**Guided floor vehicle with a lifting paddle fork**

**Who and why**
- A mechatronics course needs one small vehicle for each student team. It finds a load by camera, slides its fork underneath, lifts, carries and sets down.
- We build 10 a year, to order. This is a cheap product: the course pays from its teaching budget.
- Teams rewire and repair it themselves with hand tools.

**The job**
- Payload: 150 g at the centre of the paddle.
- Loads stand on feet at least 100 mm apart, with 20 mm clear underneath. They are up to 100 mm deep and 60 mm high.
- Raise the load at least 65 mm and keep it level throughout.
- Drive at 0.4 m/s or more, and turn on the spot inside a 550 mm circle, fork up or down.
- Run 2 hours on a charge, and recharge without being opened.

**Limits**
- At most 500 mm long, 400 mm wide and 250 mm high in any fork position.
- At most 2.2 kg without load.
- Flat, dry indoor floors with joints up to 2 mm.

**Must fit**
- The course's NI myRIO-1900 controller: 136.6 x 86 x 24.7 mm, 6 to 16 V, 14 W, with two 34-pin ports in one long side. Teams must reach these ports without dismantling anything.
- A clip-on USB webcam that looks forward over the load.

**Rough handling**
- The fork's tip hits a wall at top speed: 80 N peak.
- Someone picks the vehicle up by the paddle: 18 N.
- A hand presses on the controller: 100 N.
- An emergency stop, reachable from above, cuts all motion but leaves the controller running. It gets slapped with 60 N.
- A hard stop from top speed must neither topple the vehicle nor dig the fork into the floor.

## Design

**Keeping a load level out in front**

The fork decides most of this vehicle, so I start there. The load hangs well ahead of the wheels, must rise 65 mm and must stay level. A single pivoting arm is the simplest lift. With its pivot about 150 mm behind the paddle's centre, though, 65 mm of rise tilts the load by asin(65/150) = 26 degrees, and it slides off. A vertical slide stays level, but the load line is about 100 mm ahead of it. With bushes 40 mm apart, each carries 2.5 times the load, and at a friction of 0.2 the two drag with the full weight of the load. Longer guides cure that, but they stand tall under the camera and still need a screw or belt.

I choose a parallelogram: two pairs of 75 mm links that swing 74 degrees from stop to stop. The controller works 1 degree inside each stop, which leaves 81 mm of travel. Lowered, the links are still 36 degrees from their dead centre.

The moving fork, carriage and camera come to about 180 g. With the load, the lift needs 0.33 kg x 9.81 x 0.075 m = 0.24 N m with the links level, and about 0.26 with the links' own weight. A standard metal-geared servo gives 0.42 N m rated and 1.27 at stall. It drives the left upper link, and a cross bar ties that link to the right one, so both sides lift together.

A knock on the paddle must not reach the servo's gears. When the fork is lowered, the cross bar lands on a toe of the lift bracket. When it is raised, a rib on the carriage meets the bracket's nose. A push on the tip drives the lift into whichever stop is near. The lowered knock is the hard case for the links: 80 N acts 66 mm below the upper pivots while the pairs are only 18.4 mm apart, so the lower pair carries 80 x 66 / 18.4 = 286 N, or 143 N a link.

**Two wheels, and a caster that must stay down**

Turning on the spot rules out a steered axle. I use two driven wheels and a caster. In front, the caster would stand where the carriage and the paddle come down, so it goes behind. The cells and controller then have to sit behind the axle as ballast. I estimate the loaded centre of mass 26 mm behind the axle and 83 mm high with the fork up, and 20 and 69 mm with it down. The caster keeps about 20/140 = 14% of the weight and lifts at 20/69 g = 2.8 m/s². The controller therefore ramps the wheels at no more than 1.2 m/s².

At the 2.2 kg limit plus load, that ramp takes 2.35 x 1.2 x 0.03 / 2 = 0.04 N m a wheel. The 25 mm gearmotors are rated at 0.15. At 170 rpm, 60 mm wheels give 0.53 m/s. The wheels rise above the deck's underside, so they must stand outside its edge. A hub carries each one 22.5 mm beyond the gearbox's bush, with no outboard bearing, and 4.5 mm clear of the deck. At 40 mm, a hand's 100 N on a front corner of the controller would bring the nearer shaft to about 520 MPa, and I allow 320.

**What touches down in a hard stop**

Locked wheels do lift the caster, so something must land before the paddle. With the fork up, a printed skid 50 mm ahead of the axle and 7 mm off the floor lands at about 8 degrees, with the paddle still some 60 mm up. Pitched onto the skid, the vehicle has its centre of mass 66 mm behind the nose and 86 mm high, so going over would take 66/86 = 0.77 g. By then the weight is on hard plastic, which I expect to slide sooner. With the fork down, the skid is too far back to help. An acetal glide under the paddle, 7 mm clear as driven, lands at about 1.7 degrees with the paddle's edge still 1.7 mm up. One fixed skid for both cases would have to reach out under the lowered paddle.

**Decks, power and the stop button**

One deck could hold everything, but the cell tabs and power wiring would lie open to students' hands. I put the cells, drive board and lift on a lower deck and the controller on a second one 92 mm above, ports forward. Both are clear acrylic, laser-cut. Aluminium of 2 mm would weigh slightly less than the 5 mm lower deck and be stiffer, but it puts a conductor under the cell tabs. The lower deck carries the lift's overhang, hence 5 mm. The top is 3 mm.

Four 18650 cells in series reach 16.8 V when full, over the controller's 16 V, so a 12 V converter feeds it. The stop button interrupts the supply to both motor bridges and the servo's converter only. It stands on a printed trestle on the lower deck and reaches up through an opening in the top one. A 60 N slap bends the shelf's root with 60 x 19 / 125 = 9 MPa. The charging socket is in the trestle's back.

Each job on the drive board has its own kind of plug, and only the two motors share one. Most of the jumper wires pass the top deck through a slot that is open at the front, so a finished loom is laid in sideways. The webcam's lead is tied to the deck, with slack beyond for the lift.

**Making ten**

Ten a year pays for no moulds. The acrylic pieces are laser-cut. The lift bracket, carriage, fork, cross bar and trestle are printed in PLA, and the rims and skid in PETG. Posts, legs, hubs, spacers, pivot sleeves and the glide are turned, and the motor brackets are cut and bent from 2 mm aluminium. Printed holes are too loose a basis for seven pivots, so their seats are reamed in line and take pressed brass sleeves. The links run on these with 0.06 mm of play. Apart from the servo's and the cell holders', the screws enter brass inserts, clinch nuts or tapped metal, so students can undo them often.

The lower deck is built up first: posts, legs, caster, drives and wheels. Then come the lift bracket with its servo, the fork with its links and cross bar, the board, cell holders and trestle. The top deck goes on complete with its controller. With the leads unplugged and the webcam unclipped from the fork, four screws take it off again. The cells go in last, from the side.

**Check against the brief**

- Payload 150 g: met on torque, 0.26 of 0.42 N m.
- Entry under 20 mm: met. The pad and its tape top out at 15.4 mm, and the paddle is 83 mm wide.
- Load 100 mm deep, 60 mm high: met. It ends about 8 mm short of the camera at full tilt, and below it, so the webcam looks out over it.
- Lift 65 mm: met. Of the 81 mm, 5 go in reaching the load and about 4 in sag and play, which leaves 72.
- Level: met by geometry, but for sag and play: 4 mm over the 135 mm from pivots to load is 1.7 degrees, to be measured.
- Speed: met, 0.53 m/s unloaded and 0.53 x (1 - 0.04 / 0.6) = 0.49 at the ramp's torque. Turning circle: met, 494 mm with the fork down.
- Size: met. Length is 389 mm raised and 426 at the links' furthest reach, width 309, height 211 to the camera and 224 over its lead.
- Mass: met on estimate, 1.7 to 1.9 kg; to be weighed.
- Two hours: not shown. 2.6 Ah at about 1 A gives 2.6 h, but the controller's full 14 W alone takes 14 / 14.8 = 0.95 A, before converter losses. Above 1.3 A in all, larger cells are needed; to be tested with the controller at full power.
- Floor joints of 2 mm: the loaded, lowered glide may have only 3 mm left, and loses 2 x 233 / 140 = 3.3 mm as the wheels drop off a 2 mm step. The controller must therefore carry loads over joints with the fork raised; to be tested.
- Recharging closed and access to the ports: met. The controller's 14 W: met, with 14 / 12 = 1.2 A from a 3 A converter.
- Repair with hand tools: met for screwed and plugged parts; the pack's leads and fuses need soldering.
- Emergency stop: missed in part. It cuts the power to all drives and leaves the controller running, but a raised fork then sinks. Before release the lift needs a balance spring, and tests that the unpowered gears then hold the fork, loaded or empty, keep it down when the glide lands, and stand the spring's added push when the vehicle is picked up.
- Wall, pick-up, and the slap on the button: 143 x 10 / 131 + 143 / 56 = 13 MPa in a bowed link, 18 x 95 / 149 = 11 at the fork's root and 9 at the shelf's, against some 70 for acrylic and 50 for PLA; to be tested. Above about 21 N the slap rocks the vehicle 5 mm onto a corner leg. Picked up with the fork down, 18 N x 0.073 m = 1.3 N m turns the servo back, about its stall torque, until the upper stop takes over; its gears must be tested for that.
- 100 N on the controller: not settled. A front corner, 68 mm from the middle, loads one shaft most. There 100 x 111 / 140 = 79 N falls on the wheels, and the nearer one takes 79 / 2 + 100 x 68 / 282 = 64 N, or 72 N with its share of the loaded vehicle. Its shaft sees 72 N x 21 mm / 5.2 mm³ = 290 MPa at its flat, only 9% under the 320 that I allow, and the bought shaft's steel isn't known. The maker must confirm its yield strength; if that is lower, the wheels need an outboard bearing.
- Hard stop: to be tested. The load itself may slide.
- Cost: not costed; to be priced before release.

The wheel shafts are the weak spot. Leaning with 75 N on the top deck's side edge, directly over the axle, brings the nearer shaft to about 320 MPa, and I would not allow more. The servo has no brake, so pressing the stop lets a raised load sink slowly. The model has no balance spring yet. The controller's three screw positions must be taken from the unit before the top deck is cut.

design.py (build123d, millimetres) builds the pieces and their assembly, and ends with product, the parts list, where each made piece names the folder of its shop programs. Its other words: bodies: what moves as one, the first standing still; joins: how the copies of a body hold; joints: a tree, each at 0 in the pose drawn; holds_by: the pair that keeps a setting, or hand, or load; stops: copies that meet at the end of a range; loops: pins that close a linkage; rolls: how it runs on the floor; cables: drawn only; order: each copy with the way it comes from, and how far; show: about six seconds of the product at work; along: threaded on before the wire is fixed; in_place: wound, tied or threaded where it sits; carries: the load of its use; yearly: how many are made in a year; spec: the ratings, loads, sizes and flows of such a product; drives: what moves each axis; tools: tool points with their payload. Part 1 of 3:

FILE: design.py
"""Guided vehicle with a paddle fork: two acrylic decks, two driven wheels and a caster, a servo-driven parallelogram lift."""
from math import cos, radians, sin

from build123d import *

# x runs along the axle to the left wheel, y to the rear; the origin is on the floor under the axle.

# ---- Fasteners
M3_CLEAR = 3.4
WASHER_D, WASHER_T = 7, 0.5  # captive on every screw that bears on acrylic or PLA
INSERT_D, INSERT_L, INSERT_DEPTH = 4, 5, 7.5  # M3 heat-set insert and its blind hole
CLINCH_D = 4.2  # hole for an M3 self-clinching nut
SIDES = (1, -1)  # left, right
LEAD_IN = 0.3
PLUG_GRIP = 0.04  # a plug is this much over its socket

# ---- Decks
LOWER_T = 5  # stiff enough that the loaded paddle's tip sinks only about 3
TOP_T = 3
LOWER_Z = 44  # underside
POST_D, POST_LENGTH = 6, 92
POST_THREAD, POST_DRILLED = 10, 13
FLOOR_Z = LOWER_Z + LOWER_T
TOP_Z = FLOOR_Z + POST_LENGTH
ROOF_Z = TOP_Z + TOP_T
DECK_FRONT, DECK_REAR = -27, 177
LOWER_HALF, WING_HALF, WING_FRONT = 123, 140, 49
WING_REAR, TAIL_HALF = 100, 122  # the wings run in toward the legs, so that no corner overhangs them by much
TOP_HALF = 125
NOTCH_HALF, NOTCH_REAR = 41, 0
DECK_CORNER = 2
LOWER_HOLE = 3.6  # coarse M3 clearance, which the laser can cut in this sheet
POSTS = [(s * 85, y) for y in (-13, 165) for s in SIDES]
LEGS = [(s * 105, 168) for s in SIDES]
LEG_D, LEG_LENGTH, LEG_FOOT_R = 8, 39, 2  # the foot, 5 above the floor
SLOT_W = 6
LOOM_Y, LOOM_GATE = 14, 3  # the loom's slot opens into the notch, so that the finished loom is laid in from the front
REAR_SLOTS = [(71, y, 38) for y in (139, 151)]  # x, y, length
TOP_SLOTS = [(0, LOOM_Y, 78), (0, 151, 78), *REAR_SLOTS] + [(s * x, y, length) for s in SIDES for x, y, length in ((72, LOOM_Y, 46), (74, 1, 40), (60, -13, 26))]
LOWER_SLOTS = [(s * x, y, length) for s in SIDES for x, y, length in REAR_SLOTS]
SPARE_HOLES = [(s * 103, -15) for s in SIDES]  # in the top deck, beside the front posts
MOTOR_WAY_X, MOTOR_WAY = 41, (12, 24)  # opening for the motor leads

# ---- Wheel drives
WHEEL_D, TYRE_W, WHEEL_X = 60, 27, 141  # as close to the deck as the tyres safely run, to spare the motor shafts
AXLE_Z = WHEEL_D / 2
MOTOR_FACE_X = 116
GEARBOX_D, GEARBOX_L = 25, 25
CAN_D, CAN_L, CAP_L = 24.4, 27, 12
FACE_PITCH, BUSH_D, BUSH_PROUD = 17, 7, 2.5  # 25 mm gearmotor face: 2 x M3 on 17, boss 7
SHAFT_D, SHAFT_FLAT, SHAFT_L = 4, 3.5, 12  # 4 mm D shaft
TAIL_D, TAIL_END = 2.5, -15  # the shaft's second journal, in the floor of the gearbox's cup
GEARBOX_SEAMS, GEARBOX_SCREWS = (-4, -20), [(0, s * 9) for s in SIDES]  # end plate, cup and motor flange, and the two long screws that join them
MOTOR_PLUG = (7, 13.8, 4.5)  # JST PH, 6 ways
MOTOR_PLUG_IN = 4
BRACKET_T, BRACKET_R = 2, 2
BRACKET_REACH = 25
BRACKET_EARS = ((-25, -14), (14, 37))  # from y to y
BRACKET_HOLES = [(x, y) for x in (-9, -18) for y in (-19.5, 31)]  # from the gearbox face
BRACKET_SLOT_AT, BRACKET_SLOT_L = (-13.5, 22), 10  # spare slot along the rear ear
BRACKET_BELOW, BRACKET_WAIST = 13, 8  # plate under and over the shaft
HUB_X, HUB_D, HUB_L = 119, 20, 21.5
HUB_NOSE_D, HUB_NOSE_L = 10, 3  # passes between the face screws
HUB_HEX, HUB_HEX_L = 12, 6  # 12 mm model-car wheel hexagon
HUB_BOSS_D, HUB_TIP, HUB_EDGE = 14.4, 1.4, 1.2  # boss that the hexagon is cut from, its lead-in, and the body's chamfer
HUB_BORE_L, HUB_BORE_DRILLED, HUB_THREAD, HUB_DRILLED, SET_SCREW_AT = 10, 11, 10, 13, 6.5
RIM_D, RIM_W, RIM_WALL = 46, 25, 2
RIM_BEAD, RIM_WEB, SPOKE_W, SPOKES = 1, 4, 5, 5
RIM_HEX = HUB_HEX + 0.3  # printed socket
TYRE_STRETCH = 1.2  # the tyre's bore is this much under the rim
RIM_FACE_X = WHEEL_X + RIM_W / 2

# ---- Caster, 25 mm plate type, 33 high
CASTER_Y, CASTER_TRAIL = 128, 12
CASTER_WHEEL_D, CASTER_WHEEL_W = 25, 13
CASTER_PLATE = (38, 32, 1)
CASTER_PITCH = (30, 24)
SPACER_D, SPACER_L = 8, 11
CASTER_Z = LOWER_Z - SPACER_L
CASTER_HOLES = [(a * CASTER_PITCH[0] / 2, CASTER_Y + b * CASTER_PITCH[1] / 2) for a in SIDES for b in SIDES]

# ---- Skid and glide: what lands when a hard stop pitches the vehicle forward
# Fork raised: the skid, at 8 degrees, with the paddle still 59 up. It is clear of any step that the caster can climb.
SKID_Y, SKID_CLEAR, SKID_R, SKID_W = -50, 7, 10, 7
SKID_FLANGE_T, SKID_ROOT = 4, 32
# Fork lowered: the glide under the paddle, at 1.4 degrees on the stop, with the paddle's edge still 1.8 up. Sliding, it carries 2.5 N, less than the loaded fork weighs.
GLIDE_Y, GLIDE_D, GLIDE_T = -197, 24, 2
GLIDE_SOLE, GLIDE_EDGE = 10, 0.6  # a ramp of 11 degrees runs from its edge to its flat sole
GLIDE_STEM, GLIDE_STEM_L, GLIDE_PRESS = 6, 3.6, 0.08  # pressed up to its head into a reamed hole under the pad

# ---- Lift: pivots as (y, z)
LINK_L, LINK_W, LINK_T, LINK_BOW = 75, 14, 4, 10
LINK_ANGLE = 120  # raised, from the rearward level
LIFT_RANGE = 74  # from stop to stop: 83 of lift from 8 above the floor, where the links are still 36 degrees from their dead centre
LIFT_MARGIN = 1  # the controller finds both stops by the servo's current, and works this far inside them
PIVOT_STEP = (20, 24)  # lower to upper pivot
LOWER_ROOT = (-18, 70)
UPPER_ROOT = (LOWER_ROOT[0] + PIVOT_STEP[0], LOWER_ROOT[1] + PIVOT_STEP[1])  # the servo's output
LOWER_TIP, UPPER_TIP = [(y + LINK_L * cos(radians(LINK_ANGLE)), z + LINK_L * sin(radians(LINK_ANGLE))) for y, z in (LOWER_ROOT, UPPER_ROOT)]
PIVOT_D, PIVOT_PLAY = 5, 0.06  # reamed eye; the play comes off the journal
CRANK_HUB_D, CRANK_BLEND, CRANK_PILOT = 24, 45, 6.2
SEAT_D, SEAT_L, SLEEVE_PRESS = 7, 7, 0.04  # the seats are reamed in line, and the sleeves pressed in from the inside
FLANGE_D, FLANGE_T, SLEEVE_PROUD, SLEEVE_THREAD = 10, 1.5, 1.2, 9
END_PLAY, OVER_SIZE = 0.3, 0.2  # each side of a link, and more outside, as sheet runs up to a tenth over size
JOURNAL_L = LINK_T + 2 * END_PLAY + OVER_SIZE
BAR_AT, BAR, BAR_PITCH = (52, 8), (20, 9), 12  # cross bar of the upper links: its place along and across them, its section and its screws
BAR_HOLES = [(BAR_AT[0] + s * BAR_PITCH / 2, BAR_AT[1]) for s in SIDES]

# ---- Fork and carriage
FORK_HALF = 28
ARM_Z, ARM_T = 91, 4
UPRIGHT_Y, UPRIGHT_T, UPRIGHT_TOP = -75, 5, 174
PADDLE_Y, PADDLE_D, PAD_T = -170, 83, 2
PADDLE_EDGE = 1  # chamfer under the rim, which leads on to the glide
FORK_SEAM = 0.8  # the upright and the carriage meet in a vee
KEY_X, KEY_W, KEY_H = 16, 5, 2  # ribs that locate the fork
FORK_SCREWS = (125, 150)  # heights
PLATE_Y, PLATE_T, PLATE_BOTTOM = UPRIGHT_Y + UPRIGHT_T, 5, 104
CHEEK_T, CHEEK_REAR, CHEEK_BOTTOM, CHEEK_TOP = 4.5, -29, 96, 166
SEAT_X, SEAT_RIB = FORK_HALF - SEAT_L, 15  # a rib inside each cheek lengthens the seat
BUFFER_Y, BUFFER_W, BUFFER_ROOT = -36.6, 10, 120  # raised, this rib meets the tower, which takes a knock on the paddle off the servo
LINK_X = FORK_HALF + SLEEVE_PROUD + END_PLAY
LINK_MID = LINK_X + LINK_T / 2
TAPE_T = 0.2
TAPE = [(-5, -160), (0, -157), (10, -128), (20, -116), (21, -103), (-17, -111), (-20, -128)]

# ---- Servo and its tower
SERVO_X = 11.5  # underside of the lugs
SERVO_CASE = (40.5, 20, 37)  # standard size
SERVO_DEEP, SERVO_AXIS = 27, 10.25  # case under the lugs; output from the case's end
SERVO_LUG, SERVO_LUG_T, SERVO_LUG_HOLE, SERVO_PITCH = 54, 2.5, 4.3, (48, 10)  # standard servo mounting
SERVO_FIT = 0.2  # along the case, in its cradle
GROMMET, GROMMET_Z = (3, 6, 4), -22.5  # of the lead, on the case's end
SERVO_MID = SERVO_CASE[0] / 2 - SERVO_AXIS
SERVO_HOLES = [(SERVO_MID + a * SERVO_PITCH[0] / 2, b * SERVO_PITCH[1] / 2) for a in SIDES for b in SIDES]
SERVO_SCREWS = [(UPPER_ROOT[0] - along, UPPER_ROOT[1] + up) for along, up in SERVO_HOLES]  # the case lies ahead of its output
SPLINE_D, SPLINE_TEETH, SPLINE_FROM, SPLINE_TO = 5.9, 25, 12.5, 16.5
HORN_D, HORN_T, HORN_PCD = 20, 3, 14
HORN_TOP = LINK_X - SERVO_X
TOWER_REAR = 22
TOWER_BASE_T, TOWER_WALL_T, SERVO_WALL_T, TOWER_EAR = 6, 3.5, 7, 9
TOWER_HOLES = [(s * 15.5, y) for y in (-17, 13) for s in SIDES]
TOE = (39, 50)  # from and to, along the upper links: lowered, the cross bar lands on it

# ---- Webcam
CAMERA_BASE, CAMERA_BASE_Y = (64, 22, 17), -70
CAMERA_HEAD, CAMERA_FACE_Y, CAMERA_Z = (72, 41, 13), -101, 190.5
CAMERA_HINGE = (-83, 184)
CAMERA_KNUCKLE = (32, 8)  # length and diameter of the hinge on which its foot folds
CAMERA_BEZEL, SEAM = 4, 0.5
LENS_D = 17
CLIP_GRIP = 0.04  # each sprung jaw is drawn this far into its work
USB_LEAD = 3

# ---- Controller
RIO, RIO_Y = (136.6, 86, 24.7), 72
RIO_WALL, RIO_BOARD_Z = 2, 5
RIO_WINDOW = (72, 46)
RIO_LAMPS = [(first + 7 * k, 33) for first, count in ((-50, 3), (-26, 4)) for k in range(count)]
RIO_BOARD_LAMP = (-45, 28)  # it shines through the window
RIO_BUTTON_Y, RIO_JACKS_Y = 20, (28, 34.5)  # in the left end
RIO_HOLES = [(-50, 28), (-50, -22), (50, 0)]  # its three inserts; their places are taken from the unit before the deck is cut
RIO_THREAD, RIO_PITCH, RIO_SCREW_L = 2.845, 0.635, 7.9  # 4-40 UNC x 5/16
PORT_X, PORT_Z, PIN_PITCH, PORT_COLUMNS = 28.5, 11.5, 2.54, 17  # two MXP ports of 2 x 17 pins
PORT_PLUG, PORT_PLUG_OUT = (43.6, 14, 5.4), 7
POWER_Y, USB_Y, JACK_Z = 0, 22, 11.5  # sockets in the right end
POWER_PLUG_L, USB_PLUG_L = 24, 29
LABEL, LABEL_AT = (19, 32), (50, 3)
TAG = [(68.5, 101), (80, 93), (83, 119), (68.5, 121)]
SWITCH_AT = (-100, 46)  # main switch
COIL_AT, COIL_R = (-108, 80), 14  # spare length of the webcam's lead
ANCHOR_AT, ANCHOR_PITCH = (-75, 32), 8  # a tie through the deck takes the lift's pull off that lead's plug
TIE_W, TIE_T = 2.5, 0.8
SWITCH_HOLE = (13, 19.8)  # KCD1 rocker cut-out for a panel of 2 to 3
SWITCH_REBATE, REBATE_R, SWITCH_PANEL = (18, 28), 4, 2.4  # the deck is milled from below to this thickness, whatever the sheet's

# ---- Rear panel: a trestle on the lower deck, with the drives' stop button on its shelf and the charging socket in its back
STOP_AT, STOP_PROUD = (-62, 132), 6  # it faces up, behind the controller and beside the caster; its head stands over the top deck by more than its 4 of travel
STOP_D, STOP_FLAT, STOP_THREAD, STOP_DEEP, STOP_TABS = 16, 7.2, 12, 24, 6  # 16 mm panel hole with one flat
MUSHROOM_D, MUSHROOM_H = 25, 19
STOP_OPENING = (50, MUSHROOM_D + 4)  # in the top deck, with room for the finger and thumb that twist it free
SHELF_Z, SHELF_T, SHELF_FRONT, SHELF_ROOT = ROOF_Z + STOP_PROUD - MUSHROOM_H, 5, 120, (151, 157)  # the root lies back from the button's nut, for its spanner
PANEL_W, PANEL_T, PANEL_KNEE = 30, 3, 88
PANEL_Y, PANEL_FOOT_T, STRUT_Y = (126, 174), 6, 134  # the foot reaches under the button, so that a press puts no pull on the screws
PANEL_HOLES = [(STOP_AT[0] + s * 9, 164) for s in SIDES]
CHARGE_Z, CHARGE_D, CHARGE_DEEP, PANEL_PLAY = 72, 8, 13, 0.3

# ---- Cells
CELL_D, CELL_L, CELL_PITCH = 18.4, 65, 19.6
HOLDER, HOLDER_WALL, HOLDER_FLOOR = (77, 41, 20), 2.5, 2.4
HOLDERS = [(80.5, 66.5), (80.5, 108)]
HOLDER_HOLES = [(s * 25, 0) for s in SIDES]  # between the two cells
CONTACT_W, CONTACT_T, TAB_Z, TAB_OUT = 6, 0.4, 5, 3
BAY_D, CLIP_L, CLIP_TOP = 18.9, 12, 15.6
POLE_RIB, POLE_GAP = (4.4, 3), 8  # ribs at each plus end let only the button through, so a reversed cell stays 0.7 off the contact
FUSE_D, FUSE_L, FUSE_OUT = 3, 10, 1.7  # sleeved wire fuses stand on the solder tabs
CELL_Z = FLOOR_Z + HOLDER_FLOOR + CELL_D / 2
BMS, BMS_AT, BMS_PAD_T = (22, 60, 1.6), (9, 80), 1

# ---- Drive board
BOARD, BOARD_AT = (100, 80, 1.6), (-72, 82)
BOARD_Z = FLOOR_Z + SPACER_L
BOARD_HOLES = [(a * 45, b * 35) for a in SIDES for b in SIDES]
# Each job has a housing of its own, so that no plug mates with a socket in which it would pass by the fuse or the stop button. Only the two motors' are alike.
CONNECTORS = {  # columns, rows, pitch, drill, length, width, height, height with the plug
    "Pack": (2, 1, 5, 1.8, 10.2, 5.2, 10.7, 18.5),  # XT30
    "Main": (2, 1, 5.5, 1.4, 9.6, 5.4, 12.8, 22.8),  # Molex Mini-Fit Jr., its contacts drawn over its solder tails
    "Power": (2, 1, 3.96, 1.7, 9.8, 9, 9.7, 16.5),  # JST VH, for the stop button
    "Charger": (2, 1, 3, 1.02, 9.7, 4.4, 9.9, 17.6),  # Molex Micro-Fit 3.0
    "Supply": (2, 1, 2, 0.75, 5.9, 4.5, 6, 8),  # JST PH, for the controller
    "Load": (2, 1, 2.5, 1.0, 7.4, 5.8, 7, 9.8),  # JST XH, for the motors
    "Servo": (3, 1, 2.5, 0.95, 9.9, 5.8, 7, 9.8),  # JST XH
    "Signal": (8, 2, 2.54, 1.0, 28, 8.9, 9, 16.5),  # box header
}
SOCKETS = {"J1": ("Pack", 34.5, 32), "J2": ("Main", -1.5, 32), "J3": ("Power", -19, 32), "J4": ("Supply", 32, 2),
           "J5": ("Servo", -10, 2), "J6": ("Load", 25, -34), "J7": ("Load", -33, -34), "J8": ("Signal", 2, -33), "J9": ("Charger", 33.5, 19)}
SOCKET_WALL, SOCKET_FLOOR = 0.9, 2.4

ON = (Align.CENTER, Align.CENTER, Align.MIN)
CUT = Mode.SUBTRACT


def block(x0, x1, y0, y1, z0, z1, mode=Mode.ADD):
    with Locations((x0, y0, z0)):
        Box(x1 - x0, y1 - y0, z1 - z0, align=Align.MIN, mode=mode)


def rod(d, z0, z1, at=((0, 0),), mode=Mode.ADD):
    with Locations(*[(x, y, z0) for x, y in at]):
        Cylinder(d / 2, z1 - z0, align=ON, mode=mode)


def turned(points, mode=Mode.ADD):
    """Revolves an outline of (radius, z) about z."""
    with BuildSketch(Plane.XZ) as section:
        Polygon(*points, align=None)
    revolve(section.sketch, Axis.Z, mode=mode)


def drilled(d, z0, z1):
    """A blind hole on the axis from z0 to z1, with its 118 degree point."""
    turned([(0, z0), (d / 2, z0), (d / 2, z1), (0, z1 + 0.3 * d * (1 if z1 > z0 else -1))], CUT)


def cross_recess(across, wide):
    Box(across, wide, 2, align=ON, mode=CUT)
    Box(wide, across, 2, align=ON, mode=CUT)


def shifted(points, by):
    return [(x + by[0], y + by[1]) for x, y in points]


def bracket_holes(side):
    return [(side * (MOTOR_FACE_X + x), y) for x, y in BRACKET_HOLES]


def on_upper_link(along, across, angle):
    """(y, z) of a place on the upper links, across being the way that they bow."""
    c, s = cos(radians(angle)), sin(radians(angle))
    return (UPPER_ROOT[0] + along * c + across * s, UPPER_ROOT[1] + along * s - across * c)


def pins(kind):
    """Pin places of a board connector, from pin 1 on. The pack's is turned round, so that its plus, pin 2, lies toward the fuse."""
    columns, rows, pitch = CONNECTORS[kind][:3]
    places = [((c - (columns - 1) / 2) * pitch, (r - (rows - 1) / 2) * pitch) for c in range(columns) for r in range(rows)]
    return places[::-1] if kind == "Pack" else places


HOLDER_SCREWS = [p for at in HOLDERS for p in shifted(HOLDER_HOLES, at)]
BOARD_SCREWS = shifted(BOARD_HOLES, BOARD_AT)
RIO_SCREWS = shifted(RIO_HOLES, (0, RIO_Y))


# ---------------------------------------------------------------- chassis
def make_lower_deck():
    with BuildPart() as deck:
        with BuildSketch() as plan:
            half = [(LOWER_HALF, DECK_FRONT), (LOWER_HALF, WING_FRONT), (WING_HALF, WING_FRONT), (WING_HALF, WING_REAR), (TAIL_HALF, DECK_REAR)]
            Polygon(*half, *[(-x, y) for x, y in reversed(half)], align=None)
            fillet(plan.vertices(), DECK_CORNER)
            with Locations(*POSTS, *LEGS, *bracket_holes(1), *bracket_holes(-1), *TOWER_HOLES, *CASTER_HOLES, *BOARD_SCREWS, *PANEL_HOLES):
                Circle(LOWER_HOLE / 2, mode=CUT)
            with Locations(*HOLDER_SCREWS):
                Circle(1.5, mode=CUT)  # M3
            with Locations(*[(s * MOTOR_WAY_X, 0) for s in SIDES]):
                RectangleRounded(*MOTOR_WAY, 3, mode=CUT)
            for x, y, length in LOWER_SLOTS:
                with Locations((x, y)):
                    SlotOverall(length, SLOT_W, mode=CUT)
        extrude(amount=LOWER_T)
    return deck.part


def make_top_deck():
    with BuildPart() as deck:
        with BuildSketch() as plan:
            half = [(NOTCH_HALF, NOTCH_REAR), (NOTCH_HALF, DECK_FRONT), (TOP_HALF, DECK_FRONT), (TOP_HALF, DECK_REAR)]
            Polygon(*half, *[(-x, y) for x, y in reversed(half)], align=None)
            fillet(plan.vertices(), DECK_CORNER)
            with Locations(*POSTS, *SPARE_HOLES, *RIO_SCREWS, *shifted([(s * ANCHOR_PITCH / 2, 0) for s in SIDES], ANCHOR_AT)):
                Circle(M3_CLEAR / 2, mode=CUT)
            with Locations(SWITCH_AT):
                Rectangle(*SWITCH_HOLE, mode=CUT)
            with Locations(STOP_AT):
                SlotOverall(*STOP_OPENING, mode=CUT)
            for x, y, length in TOP_SLOTS:
                with Locations((x, y)):
                    SlotOverall(length, SLOT_W, mode=CUT)
            with Locations((0, LOOM_Y / 2)):
                Rectangle(LOOM_GATE, LOOM_Y, mode=CUT)
        extrude(amount=TOP_T)
        with BuildSketch():
            with Locations(SWITCH_AT):
                RectangleRounded(*SWITCH_REBATE, REBATE_R)
        extrude(amount=TOP_T - SWITCH_PANEL, mode=CUT)
    return deck.part


def make_post():
    with BuildPart() as post:
        rod(POST_D, 0, POST_LENGTH)
        chamfer(post.edges().filter_by(GeomType.CIRCLE), 0.3)
        for end, way in ((0, 1), (POST_LENGTH, -1)):
            drilled(2.5, end, end + way * POST_DRILLED)
            rod(3, *sorted((end, end + way * POST_THREAD)), mode=CUT)  # M3
    return post.part


def make_leg():
    """Keeps a rear corner of the deck off the floor when it is leant on."""
    with BuildPart() as leg:
        rod(LEG_D, 0, LEG_LENGTH)
        fillet(leg.edges().sort_by(Axis.Z)[0], LEG_FOOT_R)
        chamfer(leg.edges().sort_by(Axis.Z)[-1], 0.3)
        drilled(2.5, LEG_LENGTH, LEG_LENGTH - POST_DRILLED)
        rod(3, LEG_LENGTH - POST_THREAD, LEG_LENGTH, mode=CUT)  # M3
    return leg.part


def make_spacer():
    with BuildPart() as spacer:
        rod(SPACER_D, 0, SPACER_L)
        chamfer(spacer.edges().filter_by(GeomType.CIRCLE), 0.3)
        rod(3, 0, SPACER_L, mode=CUT)  # M3
    return spacer.part


def make_skid():
    """Its flange backs the deck under the tower, and its blade stands under the tower's tall wall; in the vehicle's coordinates."""
    under, nose = LOWER_Z - SKID_FLANGE_T, (SKID_Y, SKID_CLEAR + SKID_R)
    with BuildPart() as skid:
        with BuildSketch(Plane.XY.offset(under)) as flange:
            with Locations((0, (DECK_FRONT + TOWER_REAR) / 2)):
                Rectangle(2 * FORK_HALF, TOWER_REAR - DECK_FRONT)
            fillet(flange.vertices().group_by(Axis.X)[-1], 4)
            with Locations(*TOWER_HOLES):
                Circle(M3_CLEAR / 2, mode=CUT)
        extrude(amount=SKID_FLANGE_T)
        with BuildSketch(Plane.YZ.offset(-FORK_HALF)):
            front, rear = [(nose[0] + SKID_R * cos(radians(a)), nose[1] + SKID_R * sin(radians(a))) for a in (135, 300)]
            Polygon((DECK_FRONT, under), front, rear, (DECK_FRONT + SKID_ROOT, under), align=None)
            with Locations(nose):
                Circle(SKID_R)
        extrude(amount=SKID_W)
    return skid.part


def make_rear_panel():
    """One section from side to side: foot, back, strut and shelf; in the vehicle's coordinates."""
    (x, y), (front, rear), (root, heel), foot, under = STOP_AT, PANEL_Y, SHELF_ROOT, FLOOR_Z + PANEL_FOOT_T, SHELF_Z - SHELF_T
    with BuildPart() as panel:
        with BuildSketch(Plane.YZ.offset(x)) as section:
            Polygon((front, FLOOR_Z), (rear, FLOOR_Z), (rear, PANEL_KNEE), (heel, SHELF_Z), (SHELF_FRONT, SHELF_Z), (SHELF_FRONT, under), (root, under), (STRUT_Y, foot), (front, foot), align=None)
            fillet([v for v in section.vertices() if abs(v.X - root) + abs(v.Y - under) < 0.01], 2)
            with BuildSketch(mode=Mode.PRIVATE) as window:
                Polygon((STRUT_Y + PANEL_T, foot), (rear - PANEL_T, foot), (rear - PANEL_T, PANEL_KNEE - 0.5), (root + PANEL_T + 1, under + 3), align=None)
                fillet(window.vertices(), 1.5)
            add(window.sketch, mode=CUT)
        extrude(amount=PANEL_W / 2, both=True)
        rod(INSERT_D, FLOOR_Z, foot, PANEL_HOLES, CUT)
        with BuildSketch(Plane.XY.offset(SHELF_Z)):
            with Locations(STOP_AT):
                Circle((STOP_D + PANEL_PLAY) / 2)
            with Locations((x + STOP_FLAT + PANEL_PLAY / 2, y)):
                Rectangle(2, STOP_D, align=(Align.MIN, Align.CENTER), mode=CUT)
        extrude(amount=-SHELF_T, mode=CUT)
        with Locations(Plane.XZ):
            rod(CHARGE_D + PANEL_PLAY, -rear, PANEL_T - rear, [(x, CHARGE_Z)], CUT)
    return panel.part


# ---------------------------------------------------------------- wheel drives
def make_left_bracket():
    """Origin on the shaft, at the gearbox face. The gearbox nests between the two ears."""
    top = LOWER_Z - AXLE_Z
    (front, front_in), (rear_in, rear) = BRACKET_EARS
    with BuildPart() as bracket:
        with BuildSketch(Plane.XZ.offset(-front)) as section:
            Polygon((0, -BRACKET_BELOW), (BRACKET_T, -BRACKET_BELOW), (BRACKET_T, top), (-BRACKET_REACH, top), (-BRACKET_REACH, top - BRACKET_T), (0, top - BRACKET_T), align=None)
            fillet([v for v in section.vertices() if abs(v.X) + abs(v.Y - top + BRACKET_T) < 0.01], BRACKET_R)
            fillet([v for v in section.vertices() if abs(v.X - BRACKET_T) + abs(v.Y - top) < 0.01], BRACKET_R + BRACKET_T)
        extrude(amount=front - rear)
        block(-BRACKET_REACH, BRACKET_T, front_in, rear_in, BRACKET_WAIST, top, CUT)
        with BuildSketch(Plane.YZ):
            for inner, outer in ((front_in, front), (rear_in, rear)):
                Polygon((inner, -BRACKET_BELOW), (outer, -BRACKET_BELOW), (outer, 0), align=None)
            Circle(BUSH_D / 2 + 0.1)
            with GridLocations(FACE_PITCH, 0, 2, 1):
                Circle(M3_CLEAR / 2)
        extrude(amount=BRACKET_T, dir=(1, 0, 0), mode=CUT)
        rod(CLINCH_D, top - BRACKET_T, top, BRACKET_HOLES, CUT)
        with BuildSketch(Plane.XY.offset(top)):
            with Locations(BRACKET_SLOT_AT):
                SlotOverall(BRACKET_SLOT_L, M3_CLEAR, rotation=90)
        extrude(amount=-BRACKET_T, mode=CUT)
    return bracket.part


def make_right_bracket():
    with BuildPart() as bracket:
        add(make_left_bracket())
        mirror(about=Plane.YZ, mode=Mode.REPLACE)
    return bracket.part


def make_gearbox():
    """Gearmotor parts: z along the shaft, from the mounting face."""
    r, tail = GEARBOX_D / 2, TAIL_D / 2 + 0.01
    seams = [point for z in GEARBOX_SEAMS for point in ((r, z + 0.2), (r - 0.2, z), (r, z - 0.2))]
    with BuildPart() as gearbox:
        turned([(BUSH_D / 2, 0), (r - 0.4, 0), (r, -0.4), *seams, (r, -GEARBOX_L), (0, -GEARBOX_L), (0, TAIL_END - 0.5), (tail, TAIL_END - 0.5), (tail, -8), (2.5, -8), (2.5, -5), (BUSH_D / 2, -5)])
        rod(3, -5.5, 0, [(s * FACE_PITCH / 2, 0) for s in SIDES], CUT)
        rod(4.6, -1.8, 0, GEARBOX_SCREWS, CUT)
        rod(3.8, -1.8, -0.3, GEARBOX_SCREWS)  # sunk heads of the two long screws
        with Locations(*[(x, y, -1.3) for x, y in GEARBOX_SCREWS]):
            cross_recess(2.4, 0.6)
    return gearbox.part


def make_output_bush():
    with BuildPart() as bush:
        rod(BUSH_D, -5, BUSH_PROUD)
        chamfer(bush.edges().sort_by(Axis.Z)[-1], 0.3)
        rod(SHAFT_D + 0.02, -5, BUSH_PROUD, mode=CUT)
    return bush.part


def make_output_shaft():
    with BuildPart() as shaft:
        rod(SHAFT_D - 0.03, -7.9, SHAFT_L)
        chamfer(shaft.edges().sort_by(Axis.Z)[-1], 0.3)
        rod(4.8, -7.9, -5.1)
        rod(TAIL_D - 0.02, TAIL_END, -7.9)
        block(-2, 2, -2, SHAFT_D / 2 - SHAFT_FLAT, 4, SHAFT_L, CUT)
    return shaft.part


def make_motor():
    with BuildPart() as motor:
        rod(CAN_D, -GEARBOX_L - CAN_L, -GEARBOX_L)
        fillet(motor.edges().sort_by(Axis.Z)[-1], 1)
        with Locations((0, 0, -GEARBOX_L - 2.5)):
            with PolarLocations(CAN_D / 2, 2):
                Box(2, 3.5, 1.6, mode=CUT)  # vents
    return motor.part


def make_encoder():
    """Hall board and magnet disc under their cap, with the socket for all six leads."""
    end = -GEARBOX_L - CAN_L - CAP_L
    with BuildPart() as cap:
        rod(GEARBOX_D, end, end + CAP_L)
        fillet(cap.edges().sort_by(Axis.Z)[0], 1.5)
        with Locations((0, 0, end)):
            with PolarLocations(GEARBOX_D / 2, 2):
                Box(3, 5, CAP_L - 4, align=ON, mode=CUT)  # recesses of its two clips
        with Locations((0, 0, end)):
            Box(MOTOR_PLUG[1] - PLUG_GRIP, MOTOR_PLUG[2] - PLUG_GRIP, MOTOR_PLUG_IN, align=ON, mode=CUT)
            with Locations((0, MOTOR_PLUG[2] / 2)):
                Box(4, 1.6, MOTOR_PLUG_IN, align=ON, mode=CUT)
    return cap.part


def make_motor_plug():
    with BuildPart() as plug:
        with Locations((0, 0, -GEARBOX_L - CAN_L - CAP_L + MOTOR_PLUG_IN - MOTOR_PLUG[0])):
            Box(*MOTOR_PLUG[1:], MOTOR_PLUG[0], align=ON)
            with Locations((0, MOTOR_PLUG[2] / 2)):
                Box(3.6, 1.2, MOTOR_PLUG[0], align=ON)  # key
    return plug.part


def make_hub():
    r, nose, boss, end = HUB_D / 2, HUB_NOSE_D / 2, HUB_BOSS_D / 2, HUB_L + HUB_HEX_L
    with BuildPart() as hub:
        with BuildSketch(Plane.XY.offset(HUB_L)):
            RegularPolygon(HUB_HEX / 2, 6, major_radius=False)
        extrude(amount=HUB_HEX_L)
        turned([(0, HUB_L), (boss, HUB_L), (boss, end - HUB_TIP), (boss - HUB_TIP, end), (0, end)], Mode.INTERSECT)
        turned([(0, 0), (nose - 0.3, 0), (nose, 0.3), (nose, HUB_NOSE_L), (r - HUB_EDGE, HUB_NOSE_L), (r, HUB_NOSE_L + HUB_EDGE), (r, HUB_L - LEAD_IN), (r - LEAD_IN, HUB_L), (0, HUB_L)])
        drilled(SHAFT_D - 0.2, 0, HUB_BORE_DRILLED)
        turned([(0, 0), (SHAFT_D / 2 + 0.3, 0), (SHAFT_D / 2, 0.3), (SHAFT_D / 2, HUB_BORE_L), (0, HUB_BORE_L)], CUT)  # reamed H7
        drilled(3.3, end, end - HUB_DRILLED)
        rod(4, end - HUB_THREAD, end, mode=CUT)  # M4
        with BuildSketch(Plane.XZ):
            with Locations((0, SET_SCREW_AT)):
                Circle(1.5)  # M3
        extrude(amount=r, mode=CUT)
    return hub.part


def make_rim():
    """z runs inward from the outer face."""
    r, mid, boss = RIM_D / 2, RIM_W / 2, RIM_FACE_X - HUB_X - HUB_L
    with BuildPart() as rim:
        turned([(r - RIM_WALL, 0), (r - 0.4, 0), (r, 0.4), (r, mid - 3), (r + RIM_BEAD, mid - 1.5), (r + RIM_BEAD, mid + 1.5), (r, mid + 3), (r, RIM_W - 0.4), (r - 0.4, RIM_W), (r - RIM_WALL, RIM_W)])
        with BuildSketch():
            with PolarLocations(r / 2 + 1, SPOKES, 90):
                Rectangle(r - 4, SPOKE_W)
        extrude(amount=RIM_WEB)
        rod(HUB_D, 0, boss)
        with BuildSketch(Plane.XY.offset(boss)):
            RegularPolygon(RIM_HEX / 2, 6, major_radius=False)
        extrude(amount=-HUB_HEX_L - 0.4, mode=CUT)
        with Locations((0, 0, boss - 1.4)):
            Cone(HUB_HEX / 2, HUB_HEX / 2 + 1.4, 1.4, align=ON, mode=CUT)  # lead-in
        turned([(0, 0), (4.5, 0), (2.25, 2.25), (2.25, boss), (0, boss)], CUT)
    return rim.part


def make_tyre():
    r, seat, w = WHEEL_D / 2, (RIM_D - TYRE_STRETCH) / 2, TYRE_W / 2
    with BuildPart() as tyre:
        with BuildSketch(Plane.XZ) as section:
            half = [(seat + RIM_BEAD, 1.5), (seat, 3), (seat, w - 1), (seat + 1, w), (r - 1.2, w), (r, 4)]
            Polygon(*half, *[(x, -z) for x, z in reversed(half)], align=None)
            fillet([v for v in section.vertices() if abs(v.X - r + 1.2) < 0.01], 3)
            with Locations((r + 0.3, 0)):
                Circle(1, mode=CUT)  # centre groove
        revolve(axis=Axis.Z)
    return tyre.part


def make_caster_plate():
    """Caster parts: origin on the swivel axis, on top of the plate."""
    with BuildPart() as plate:
        with BuildSketch():
            RectangleRounded(*CASTER_PLATE[:2], 4)
            with GridLocations(*CASTER_PITCH, 2, 2):
                Circle(M3_CLEAR / 2, mode=CUT)
        extrude(amount=-CASTER_PLATE[2])
        turned([(0, -1), (12, -1), (10.5, -3), (2.5, -3), (2.5, -5.7), (4.5, -5.7), (4.5, -6.7), (0, -6.7)])  # ball race and king pin
    return plate.part


def make_caster_fork():
    axle, inside = CASTER_WHEEL_D / 2 - CASTER_Z, CASTER_WHEEL_W / 2 + 0.5
    with BuildPart() as fork:
        with BuildSketch(Plane.YZ):
            Polygon((-8, -5), (-3, -14), (CASTER_TRAIL - 2.5, axle - 3), (CASTER_TRAIL + 4, axle), (8, -5), align=None)
            with Locations((CASTER_TRAIL, axle)):
                Circle(4.5)
        extrude(amount=inside + 1.2, both=True)
        block(-inside, inside, -20, 20, -40, 0, CUT)
        rod(24, -5.6, -3.1)
        rod(5.1, -5.6, -3.1, mode=CUT)
        with Locations(Plane.YZ):
            with Locations((CASTER_TRAIL, axle)):
                Cylinder(2, 2 * inside + 4)  # riveted axle
    return fork.part


def make_caster_wheel():
    with BuildPart() as wheel:
        Cylinder(CASTER_WHEEL_D / 2, CASTER_WHEEL_W)
        fillet(wheel.edges().filter_by(GeomType.CIRCLE), 2.5)
        Hole(2.05)
    return wheel.part


# ---------------------------------------------------------------- lift
def pivot_seats(points, side):
    """Through the left (1) or right (-1) wall, with a lead-in on the inside."""
    with Locations(*[Plane((side * SEAT_X, y, z), z_dir=(-side, 0, 0)) for y, z in points]):
        CounterSinkHole(SEAT_D / 2, SEAT_D / 2 + LEAD_IN, SEAT_L, 90)


def make_tower():
    """A box with the fixed pivots in its side walls, both stops on its nose, and an open cradle into which the servo drops with its lead; in the vehicle's coordinates."""
    (ly, lz), (uy, uz), (length, width, _) = LOWER_ROOT, UPPER_ROOT, SERVO_CASE
    base, bed, top, inner = FLOOR_Z + TOWER_BASE_T, uz - width / 2, uz + width / 2, SERVO_X - SERVO_WALL_T
    front, rear = [uy - SERVO_MID + s * (length + SERVO_FIT) / 2 for s in (-1, 1)]
    heel, toe = [on_upper_link(along, BAR_AT[1] - BAR[1] / 2, LINK_ANGLE + LIFT_RANGE) for along in TOE]
    with BuildPart() as tower:
        with BuildSketch(Plane.YZ.offset(-SEAT_X)):
            cradle = [(rear + 1, top), (rear, top - 1), (rear, bed), (front, bed), (front, top - 1), (front - 1, top)]
            nose = [(BUFFER_Y, top), (BUFFER_Y, heel[1]), toe, (toe[0], base + DECK_FRONT - toe[0]), (DECK_FRONT, base)]
            Polygon((DECK_FRONT, FLOOR_Z), (TOWER_REAR, FLOOR_Z), (TOWER_REAR, top), *cradle, *nose, align=None)
        extrude(amount=SEAT_X + SERVO_X)
        block(-SEAT_X, inner, DECK_FRONT + TOWER_WALL_T, TOWER_REAR - TOWER_WALL_T, base, bed, CUT)
        block(-SEAT_X, inner, rear, TOWER_REAR, bed, top, CUT)  # way of the servo's lead
        block(SERVO_X, FORK_HALF, DECK_FRONT, TOWER_REAR, FLOOR_Z, base)
        with BuildSketch(Plane.YZ.offset(-FORK_HALF)):
            Polygon((DECK_FRONT, FLOOR_Z), (TOWER_REAR, FLOOR_Z), (TOWER_REAR, bed), (uy + TOWER_EAR, top), (uy - TOWER_EAR, top), (DECK_FRONT, bed), align=None)
        extrude(amount=SEAT_L)
        with BuildSketch(Plane.YZ.offset(SEAT_X)) as wall:
            Polygon((DECK_FRONT, base), (uy + TOWER_EAR, base), (ly + TOWER_EAR, lz + TOWER_EAR), (DECK_FRONT, lz + TOWER_EAR), align=None)
            fillet(wall.vertices().group_by(Axis.Y)[-1], 4)
        extrude(amount=SEAT_L)
        with Locations(Plane.YZ):
            rod(2.3, inner - 2, SERVO_X, SERVO_SCREWS, CUT)  # pilots for 2.9 tapping screws
            rod(FLANGE_D + 1, inner, SERVO_X, [LOWER_ROOT], CUT)  # passes the reamer and the left sleeve
        rod(INSERT_D, FLOOR_Z, base, TOWER_HOLES, CUT)
        pivot_seats([LOWER_ROOT, UPPER_ROOT], -1)
        pivot_seats([LOWER_ROOT], 1)
    return tower.part


def make_servo():
    """Servo parts: z along the output, from the underside of the lugs."""
    top = SERVO_CASE[2] - SERVO_DEEP
    with BuildPart() as servo:
        with BuildSketch(Plane.XY.offset(-SERVO_DEEP)):
            with Locations((SERVO_MID, 0)):
                RectangleRounded(*SERVO_CASE[:2], 1.5)
        extrude(amount=SERVO_CASE[2])
        chamfer(servo.edges().group_by(Axis.Z)[-1], 0.8)
        with BuildSketch():
            with Locations((SERVO_MID, 0)):
                RectangleRounded(SERVO_LUG, SERVO_CASE[1] - 1.5, 1.5)
            with Locations(*SERVO_HOLES):
                Circle(SERVO_LUG_HOLE / 2, mode=CUT)
        extrude(amount=SERVO_LUG_T)
        with BuildSketch(Plane.XY.offset(top)):
            Circle(9)
            with Locations((11, 0)):
                SlotOverall(22, 12)
        extrude(amount=1.5)
        rod(13, top, SPLINE_FROM - 0.1)
        with Locations((-SERVO_AXIS - GROMMET[0] / 2, 0, GROMMET_Z)):
            Box(*GROMMET)
        rod(SPLINE_D + 0.05, top - 4, SPLINE_FROM, mode=CUT)
    return servo.part


def spline(d):
    with BuildSketch() as section:
        turns = [radians(k * 180 / SPLINE_TEETH) for k in range(2 * SPLINE_TEETH)]
        Polygon(*[((d / 2 - 0.25 * (k % 2)) * cos(a), (d / 2 - 0.25 * (k % 2)) * sin(a)) for k, a in enumerate(turns)], align=None)
    return section.sketch


def make_servo_output():
    with BuildPart() as output:
        rod(SPLINE_D, SERVO_CASE[2] - SERVO_DEEP - 3.9, SPLINE_FROM)
        extrude(Pos(0, 0, SPLINE_FROM) * spline(SPLINE_D), SPLINE_TO - SPLINE_FROM)
        rod(3, SPLINE_TO - 6, SPLINE_TO, mode=CUT)  # M3
    return output.part


HORN_HOLES = [(HORN_PCD / 2 * cos(radians(a)), HORN_PCD / 2 * sin(radians(a))) for a in range(45, 360, 90)]


def make_horn():
    with BuildPart() as horn:
        rod(HORN_D, HORN_TOP - HORN_T, HORN_TOP)
        rod(9, SPLINE_FROM + 0.5, HORN_TOP)
        extrude(Pos(0, 0, SPLINE_FROM) * spline(SPLINE_D + 0.04), SPLINE_TO - SPLINE_FROM, mode=CUT)
        rod(3.2, SPLINE_TO, HORN_TOP, mode=CUT)
        rod(3, HORN_TOP - HORN_T, HORN_TOP, HORN_HOLES, CUT)  # M3
    return horn.part


def link_plan():
    """From the root at the origin to the tip on x, bowed toward +y."""
    with BuildSketch() as plan:
        with BuildLine(mode=Mode.PRIVATE):
            bow = ThreePointArc((0, 0), (LINK_L / 2, LINK_BOW), (LINK_L, 0))
        SlotArc(bow, LINK_W)
    return plan.sketch


def pivot_bores(*places):
    """Reamed, with a lead-in on both faces."""
    for x in places:
        with Locations((x, 0, LINK_T), Plane((x, 0, 0), z_dir=(0, 0, -1)).location):
            CounterSinkHole(PIVOT_D / 2, PIVOT_D / 2 + LEAD_IN, LINK_T, 90)


def make_link():
    with BuildPart() as link:
        extrude(link_plan(), LINK_T, dir=(0, 0, 1))
        pivot_bores(0, LINK_L)
    return link.part


def make_tied_link():
    """The right upper link, which the crank drives through the cross bar."""
    with BuildPart() as link:
        add(make_link())
        rod(M3_CLEAR, 0, LINK_T, BAR_HOLES, CUT)
    return link.part


def make_crank():
    """The left upper link."""
    with BuildPart() as crank:
        with BuildSketch() as plan:
            add(link_plan())
            Circle(CRANK_HUB_D / 2)
            fillet([v for v in plan.vertices() if 0 < v.X < CRANK_HUB_D / 2 and v.Y > -LINK_W / 2], CRANK_BLEND)
        extrude(amount=LINK_T, dir=(0, 0, 1))
        pivot_bores(LINK_L)
        rod(CRANK_PILOT, 0, LINK_T, mode=CUT)  # passes the horn screw's head
        rod(M3_CLEAR, 0, LINK_T, HORN_HOLES + BAR_HOLES, CUT)
    return crank.part


def make_cross_bar():
    """Makes one stiff frame of the upper links, so that both sides lift and the fork cannot twist; x and y as in the links."""
    with BuildPart() as bar:
        with Locations(BAR_AT):
            Box(*BAR, 2 * LINK_X)
        chamfer(bar.edges().filter_by(Axis.Z), 0.6)
        for s in SIDES:
            rod(INSERT_D, *sorted((s * LINK_X, s * (LINK_X - INSERT_DEPTH))), BAR_HOLES, CUT)
    return bar.part


def make_pivot_sleeve():
    """Flange, shank and journal; z runs inward from the face of the flange. Its screw seats on the journal's end and leaves the link free."""
    shank, journal, step = (SEAT_D + SLEEVE_PRESS) / 2, (PIVOT_D - PIVOT_PLAY) / 2, -SEAT_L - SLEEVE_PROUD
    end = step - JOURNAL_L
    with BuildPart() as sleeve:
        turned([(0, FLANGE_T), (FLANGE_D / 2 - LEAD_IN, FLANGE_T), (FLANGE_D / 2, FLANGE_T - LEAD_IN), (FLANGE_D / 2, 0), (shank, 0), (shank, step + LEAD_IN), (shank - LEAD_IN, step),
                (journal, step), (journal, end + LEAD_IN), (journal - LEAD_IN, end), (0, end)])
        rod(2.5, end, FLANGE_T, mode=CUT)
        rod(3, end, end + SLEEVE_THREAD, mode=CUT)  # M3
    return sleeve.part


def make_carriage():
    """In the vehicle's coordinates, raised."""
    back = PLATE_Y + PLATE_T
    chin = [(back, PLATE_BOTTOM), (back + 16, CHEEK_BOTTOM)]
    with BuildPart() as carriage:
        with BuildSketch(Plane.YZ) as side:
            Polygon((PLATE_Y, PLATE_BOTTOM), *chin, (CHEEK_REAR, CHEEK_BOTTOM), (CHEEK_REAR, CHEEK_TOP), (back, CHEEK_TOP), (back, UPRIGHT_TOP), (PLATE_Y, UPRIGHT_TOP), align=None)
            fillet(side.vertices().group_by(Axis.X)[-1], 2)
        extrude(amount=FORK_HALF, both=True)
        chamfer(carriage.edges().filter_by(Axis.Z).group_by(Axis.Y)[0], FORK_SEAM)
        with BuildSketch(Plane.XZ.offset(-back)):
            with Locations((0, CHEEK_BOTTOM)):
                Rectangle(2 * (FORK_HALF - CHEEK_T), UPRIGHT_TOP - CHEEK_BOTTOM, align=(Align.CENTER, Align.MIN))
            with Locations(*[(s * (SEAT_X + SEAT_L / 2), z) for s in SIDES for _, z in (LOWER_TIP, UPPER_TIP)]):
                Rectangle(SEAT_L, SEAT_RIB, mode=CUT)
        extrude(amount=back - CHEEK_REAR, mode=CUT)
        with BuildSketch(Plane.YZ):
            Polygon(*chin, (BUFFER_Y, CHEEK_BOTTOM), (BUFFER_Y, PLATE_BOTTOM), (back, BUFFER_ROOT), align=None)
        extrude(amount=BUFFER_W / 2, both=True)
        for s in SIDES:
            block(s * KEY_X - KEY_W / 2 - 0.15, s * KEY_X + KEY_W / 2 + 0.15, PLATE_Y, PLATE_Y + KEY_H + 0.4, PLATE_BOTTOM, UPRIGHT_TOP, CUT)
            pivot_seats([LOWER_TIP, UPPER_TIP], s)
        with Locations(Plane.XZ):
            rod(INSERT_D, -back, -PLATE_Y, [(0, z) for z in FORK_SCREWS], CUT)
    return carriage.part


def make_fork():
    """In the vehicle's coordinates, raised."""
    with BuildPart() as fork:
        with BuildSketch(Plane.YZ) as side:
            Polygon((PADDLE_Y, ARM_Z), (PLATE_Y, ARM_Z), (PLATE_Y, UPRIGHT_TOP), (UPRIGHT_Y, UPRIGHT_TOP), (UPRIGHT_Y, ARM_Z + ARM_T), (PADDLE_Y, ARM_Z + ARM_T), align=None)
            fillet([v for v in side.vertices() if abs(v.X - UPRIGHT_Y) < 0.01 and v.Y < UPRIGHT_TOP - 1], 2)
        extrude(amount=FORK_HALF, both=True)
        chamfer(fork.edges().filter_by(Axis.Z).group_by(Axis.Y)[-1], FORK_SEAM)
        rod(PADDLE_D, ARM_Z + PADDLE_EDGE, ARM_Z + ARM_T, [(0, PADDLE_Y)])
        with Locations((0, PADDLE_Y, ARM_Z)):
            Cone(PADDLE_D / 2 - PADDLE_EDGE, PADDLE_D / 2, PADDLE_EDGE, align=ON)
        rod(GLIDE_STEM, ARM_Z, ARM_Z + ARM_T, [(0, GLIDE_Y)], CUT)
        for s in SIDES:
            block(s * KEY_X - KEY_W / 2, s * KEY_X + KEY_W / 2, PLATE_Y, PLATE_Y + KEY_H, ARM_Z, UPRIGHT_TOP)
        chamfer(fork.edges().filter_by(Axis.Z).group_by(Axis.Y)[-1], LEAD_IN)
        with Locations(Plane.XZ):
            rod(M3_CLEAR, -PLATE_Y, -UPRIGHT_Y, [(0, z) for z in FORK_SCREWS], CUT)
    return fork.part


def make_glide():
    """Origin on the face that bears on the paddle."""
    head, stem = GLIDE_D / 2, (GLIDE_STEM + GLIDE_PRESS) / 2
    with BuildPart() as glide:
        turned([(0, -GLIDE_T), (GLIDE_SOLE / 2, -GLIDE_T), (head, -GLIDE_EDGE), (head, 0), (stem, 0), (stem, GLIDE_STEM_L - LEAD_IN), (stem - LEAD_IN, GLIDE_STEM_L), (0, GLIDE_STEM_L)])
    return glide.part


def make_pad():
    with BuildPart() as pad:
        rod(PADDLE_D, 0, PAD_T)
    return pad.part


def make_tape():
    """Holds the pad's rear edge down on the arm."""
    with BuildPart() as tape:
        block(-FORK_HALF, FORK_HALF, PADDLE_Y, UPRIGHT_Y, 0, TAPE_T)
        rod(PADDLE_D + 2 * TAPE_T, 0, PAD_T + TAPE_T, [(0, PADDLE_Y)])
        rod(PADDLE_D, 0, PAD_T, [(0, PADDLE_Y)], CUT)
        with BuildSketch():
            Polygon(*TAPE, align=None)
        extrude(amount=PAD_T + TAPE_T, mode=Mode.INTERSECT)
    return tape.part

# ---------------------------------------------------------------- webcam, in the vehicle's coordinates
def make_camera_clip():
    """The folded foot, whose jaws grip the upright and the carriage's plate."""
    hy, hz = CAMERA_HINGE
    with BuildPart() as clip:
        with BuildSketch(Plane.XY.offset(UPRIGHT_TOP)):
            with Locations((0, CAMERA_BASE_Y)):
                RectangleRounded(*CAMERA_BASE[:2], 5)
        extrude(amount=CAMERA_BASE[2])
        fillet(clip.edges().group_by(Axis.Z)[-1], 3)
        block(-25, 25, UPRIGHT_Y - 4, UPRIGHT_Y + CLIP_GRIP, UPRIGHT_TOP - 7, UPRIGHT_TOP)
        block(-15, 15, PLATE_Y + PLATE_T - CLIP_GRIP, PLATE_Y + PLATE_T + 4, UPRIGHT_TOP - 16, UPRIGHT_TOP)
        with Locations(Plane.YZ):
            rod(7.6, -12, 12, [(hy, hz)])
            rod(8.6, -6.1, 6.1, [(hy, hz)], CUT)
            rod(3, -7, 7, [(hy, hz)])  # friction hinge pin
            length, d = CAMERA_KNUCKLE
            knuckle = [(CAMERA_BASE_Y + CAMERA_BASE[1] / 2, UPRIGHT_TOP + CAMERA_BASE[2] - d / 2 - 0.5)]
            for s in SIDES:
                rod(d + 2 * SEAM, s * length / 2 - SEAM, s * length / 2 + SEAM, knuckle, CUT)
            rod(d, -length / 2, length / 2, knuckle)
    return clip.part


def camera_outline(inset):
    w, h, _ = CAMERA_HEAD
    half = [(1, 0), (0.9, 0.56), (0.55, 0.9), (0, 1), (-0.55, 0.9), (-0.9, 0.56)]
    with BuildSketch() as outline:
        with BuildLine():
            Spline(*[(s * (w / 2 - inset) * a, CAMERA_Z + s * (h / 2 - inset) * b) for s in SIDES for a, b in half], periodic=True)
        make_face()
    return outline.sketch


def make_camera():
    deep, face = CAMERA_HEAD[2], Plane.XZ.offset(-CAMERA_FACE_Y)
    rim_seam, shell_seam = camera_outline(CAMERA_BEZEL) - camera_outline(CAMERA_BEZEL + SEAM), camera_outline(-1) - camera_outline(SEAM)
    with BuildPart() as head:
        extrude(face * camera_outline(0), deep, dir=(0, 1, 0))
        fillet(head.faces().sort_by(Axis.Y)[0].edges(), 2)
        fillet(head.faces().sort_by(Axis.Y)[-1].edges(), 5)
        extrude(face * rim_seam, SEAM, dir=(0, 1, 0), mode=CUT)  # face plate in its bezel
        extrude(face.offset(-deep / 2) * shell_seam, SEAM, dir=(0, 1, 0), mode=CUT)  # bezel on the rear shell
        with Locations(face):
            with Locations((0, CAMERA_Z, -2)):
                Cone(LENS_D / 2, LENS_D / 2 + 3, 2, align=ON, mode=CUT)
            rod(LENS_D, -4, -2, [(0, CAMERA_Z)], CUT)
            rod(1.5, -1, 0, [(x, CAMERA_Z) for x in (-22, 22)], CUT)  # microphone, lamp
        block(-6, 6, CAMERA_FACE_Y + deep, CAMERA_HINGE[0], CAMERA_HINGE[1] - 2, CAMERA_HINGE[1] + 2)
        with Locations(Plane.YZ):
            rod(7.6, -6, 6, [CAMERA_HINGE])
            rod(3.04, -6, 6, [CAMERA_HINGE], CUT)
    return head.part


def make_lens():
    with BuildPart() as lens:
        with BuildSketch(Plane.XZ):
            with BuildLine():
                Polyline((0, 3.2), (0, 0), (LENS_D / 2, 0), (LENS_D / 2, 2))
                RadiusArc((0, 3.2), (LENS_D / 2, 2), 28)
            make_face()
        revolve(axis=Axis.Z)
    return lens.part


# ---------------------------------------------------------------- controller: origin under the middle of its case
def make_controller():
    (l, w, h), t = RIO, RIO_WALL
    with BuildPart() as case:
        with BuildSketch():
            RectangleRounded(l, w, 6)
        extrude(amount=h)
        chamfer(case.edges().group_by(Axis.Z)[-1], 3)
        chamfer(case.edges().group_by(Axis.Z)[0], 1.5)
        with BuildSketch(Plane.XY.offset(t)):
            RectangleRounded(l - 2 * t, w - 2 * t, 4)
        extrude(amount=h - t - 4, mode=CUT)
        with BuildSketch(Plane.XY.offset(16.5)):
            RectangleRounded(l + 1, w + 1, 6)
            RectangleRounded(l - 0.8, w - 0.8, 5.6, mode=CUT)
        extrude(amount=0.5, mode=CUT)  # seam
        with BuildSketch(Plane.XY.offset(h)):
            RectangleRounded(*RIO_WINDOW, 2)
        extrude(amount=-3, mode=CUT)
        with Locations((0, 0, h - 4)):
            Box(RIO_WINDOW[0] - 3, RIO_WINDOW[1] - 3, 1, align=ON, mode=CUT)
        rod(2.5, h - 4, h, RIO_LAMPS, CUT)
        rod(7, t, RIO_BOARD_Z, RIO_HOLES)
        rod(RIO_THREAD, 0, RIO_BOARD_Z, RIO_HOLES, CUT)
        for x in (-PORT_X, PORT_X):
            block(x - 25.5, x + 25.5, -w / 2, t - w / 2, PORT_Z - 4.9, PORT_Z + 4.5, CUT)
        block(-48, 30, w / 2 - t, w / 2, 6.6, 15, CUT)  # screw terminal port
        with Locations(Plane.YZ):
            rod(7, -l / 2, t - l / 2, [(POWER_Y, JACK_Z)], CUT)
            rod(7, l / 2 - t, l / 2, [(RIO_BUTTON_Y, JACK_Z)], CUT)
            rod(5, l / 2 - t, l / 2, [(y, JACK_Z) for y in RIO_JACKS_Y], CUT)
        block(-l / 2, t - l / 2, USB_Y - 7, USB_Y + 7, JACK_Z - 3.2, JACK_Z + 3.2, CUT)
        block(-l / 2, t - l / 2, -28, -16, 6.6, 16, CUT)  # USB device port
    return case.part


def make_controller_window():
    with BuildPart() as window:
        with BuildSketch(Plane.XY.offset(RIO[2] - 3)):
            RectangleRounded(*RIO_WINDOW, 2)
        extrude(amount=1.5)
    return window.part


def make_controller_lamp():
    with BuildPart() as lamp:
        rod(2.5, 0, 4.2)
    return lamp.part


def make_controller_board():
    l, w, top = RIO[0] - 2 * RIO_WALL - 1, RIO[1] - 2 * RIO_WALL - 1, RIO_BOARD_Z + 1.6
    with BuildPart() as board:
        with BuildSketch(Plane.XY.offset(RIO_BOARD_Z)):
            RectangleRounded(l, w, 4)
        extrude(amount=1.6)
    return board.part


def make_controller_chips():
    """Processor with FPGA, memory and radio, on their shield frame."""
    top = RIO_BOARD_Z + 1.6
    with BuildPart() as chips:
        with BuildSketch(Plane.XY.offset(top)):
            Rectangle(66, 42)
            Rectangle(64, 40, mode=CUT)
            Rectangle(1, 42)
            Rectangle(66, 1)
        extrude(amount=1)
        for x, y, a, b, high in ((0, 0, 17, 17, 2), (-21, 0, 9, 14, 1.4), (21, 0, 14, 18, 2.5), (0, 15, 12, 7, 1.4), (0, -15, 14, 7, 1.4)):
            with Locations((x, y, top)):
                Box(a, b, high, align=ON)
    return chips.part


def make_controller_ports():
    """The sockets round the board's edge, and the button."""
    (l, w, _), top = RIO, RIO_BOARD_Z + 1.6
    with BuildPart() as ports:
        with BuildSketch(Plane.XY.offset(top)):
            Rectangle(l - 16, w - 16)
            Rectangle(l - 19, w - 19, mode=CUT)
        extrude(amount=0.6)
        for x in (-PORT_X, PORT_X):
            block(x - 25.4, x + 25.4, -w / 2, 10 - w / 2, top, PORT_Z + 4.4)
            with Locations((x, -w / 2, PORT_Z)):
                Box(PORT_PLUG[0] - PLUG_GRIP, 2 * (PORT_PLUG[1] - PORT_PLUG_OUT), PORT_PLUG[2] - PLUG_GRIP, mode=CUT)
                with Locations((0, 0, PORT_PLUG[2] / 2)):
                    Box(4.4, 2 * (PORT_PLUG[1] - PORT_PLUG_OUT), 2, mode=CUT)
        block(-47.9, 29.9, w / 2 - 10, w / 2, top, 14.9)
        with Locations(*[(-45.2 + 3.81 * k, w / 2, 11) for k in range(20)]):
            Box(2.6, 8, 4, mode=CUT)
        block(RIO_WALL - l / 2, 13 - l / 2, POWER_Y - 4.5, POWER_Y + 4.5, top, 17)
        block(RIO_WALL - l / 2, 14 - l / 2, USB_Y - 7, USB_Y + 7, top, JACK_Z + 3.2)
        block(-l / 2, 14 - l / 2, -27.9, -16.1, top, 15.9)
        block(-l / 2, 9 - l / 2, -26.2, -17.8, 7.8, 14.8, CUT)
        block(-l / 2, 11 - l / 2, USB_Y - 6, USB_Y + 6, JACK_Z - (4.5 - PLUG_GRIP) / 2, JACK_Z + (4.5 - PLUG_GRIP) / 2, CUT)
        block(l / 2 - 10, l / 2 - 3, RIO_BUTTON_Y - 4, RIO_JACKS_Y[-1] + 2.8, top, 15.5)
        with Locations(Plane.YZ):
            rod(5.5 - PLUG_GRIP, -l / 2, 10 - l / 2, [(POWER_Y, JACK_Z)], CUT)
            rod(6.6, l / 2 - 3, l / 2 + 0.8, [(RIO_BUTTON_Y, JACK_Z)])
            rod(3.5, l / 2 - 9, l / 2 - 3, [(y, JACK_Z) for y in RIO_JACKS_Y], CUT)
    return ports.part


def make_port_plug():
    """Crimp housing, 2 x 17; origin on the face that the wires leave."""
    with BuildPart() as plug:
        Box(*PORT_PLUG, align=(Align.CENTER, Align.MIN, Align.CENTER))
        block(-2, 2, PORT_PLUG_OUT, PORT_PLUG[1], 0, PORT_PLUG[2] / 2 + 0.8)  # key
    return plug.part


def make_barrel_plug():
    """Barrel plug 5.5 x 2.1; z runs out from the case."""
    with BuildPart() as plug:
        turned([(0, -9.5), (2.45, -9.5), (2.75, -9.2), (2.75, 0), (4.5, 0), (4.5, 15), (2.6, POWER_PLUG_L), (0, POWER_PLUG_L)])
    return plug.part


def make_usb_plug():
    """USB A; z runs out from the case."""
    with BuildPart() as plug:
        with BuildSketch():
            RectangleRounded(16, 8, 2)
        extrude(amount=USB_PLUG_L - 8)
        with Locations((0, 0, USB_PLUG_L - 8)):
            Cone(3.6, 2.6, 8, align=ON)
        block(-6, 6, -2.25, 2.25, -10.5, 0)
    return plug.part


def make_sticker():
    with BuildPart() as label:
        with BuildSketch():
            RectangleRounded(*LABEL, 2)
        extrude(amount=TAPE_T)
    return label.part


def make_tag():
    with BuildPart() as tag:
        with BuildSketch():
            Polygon(*TAG, align=None)
        extrude(amount=TAPE_T)
    return tag.part
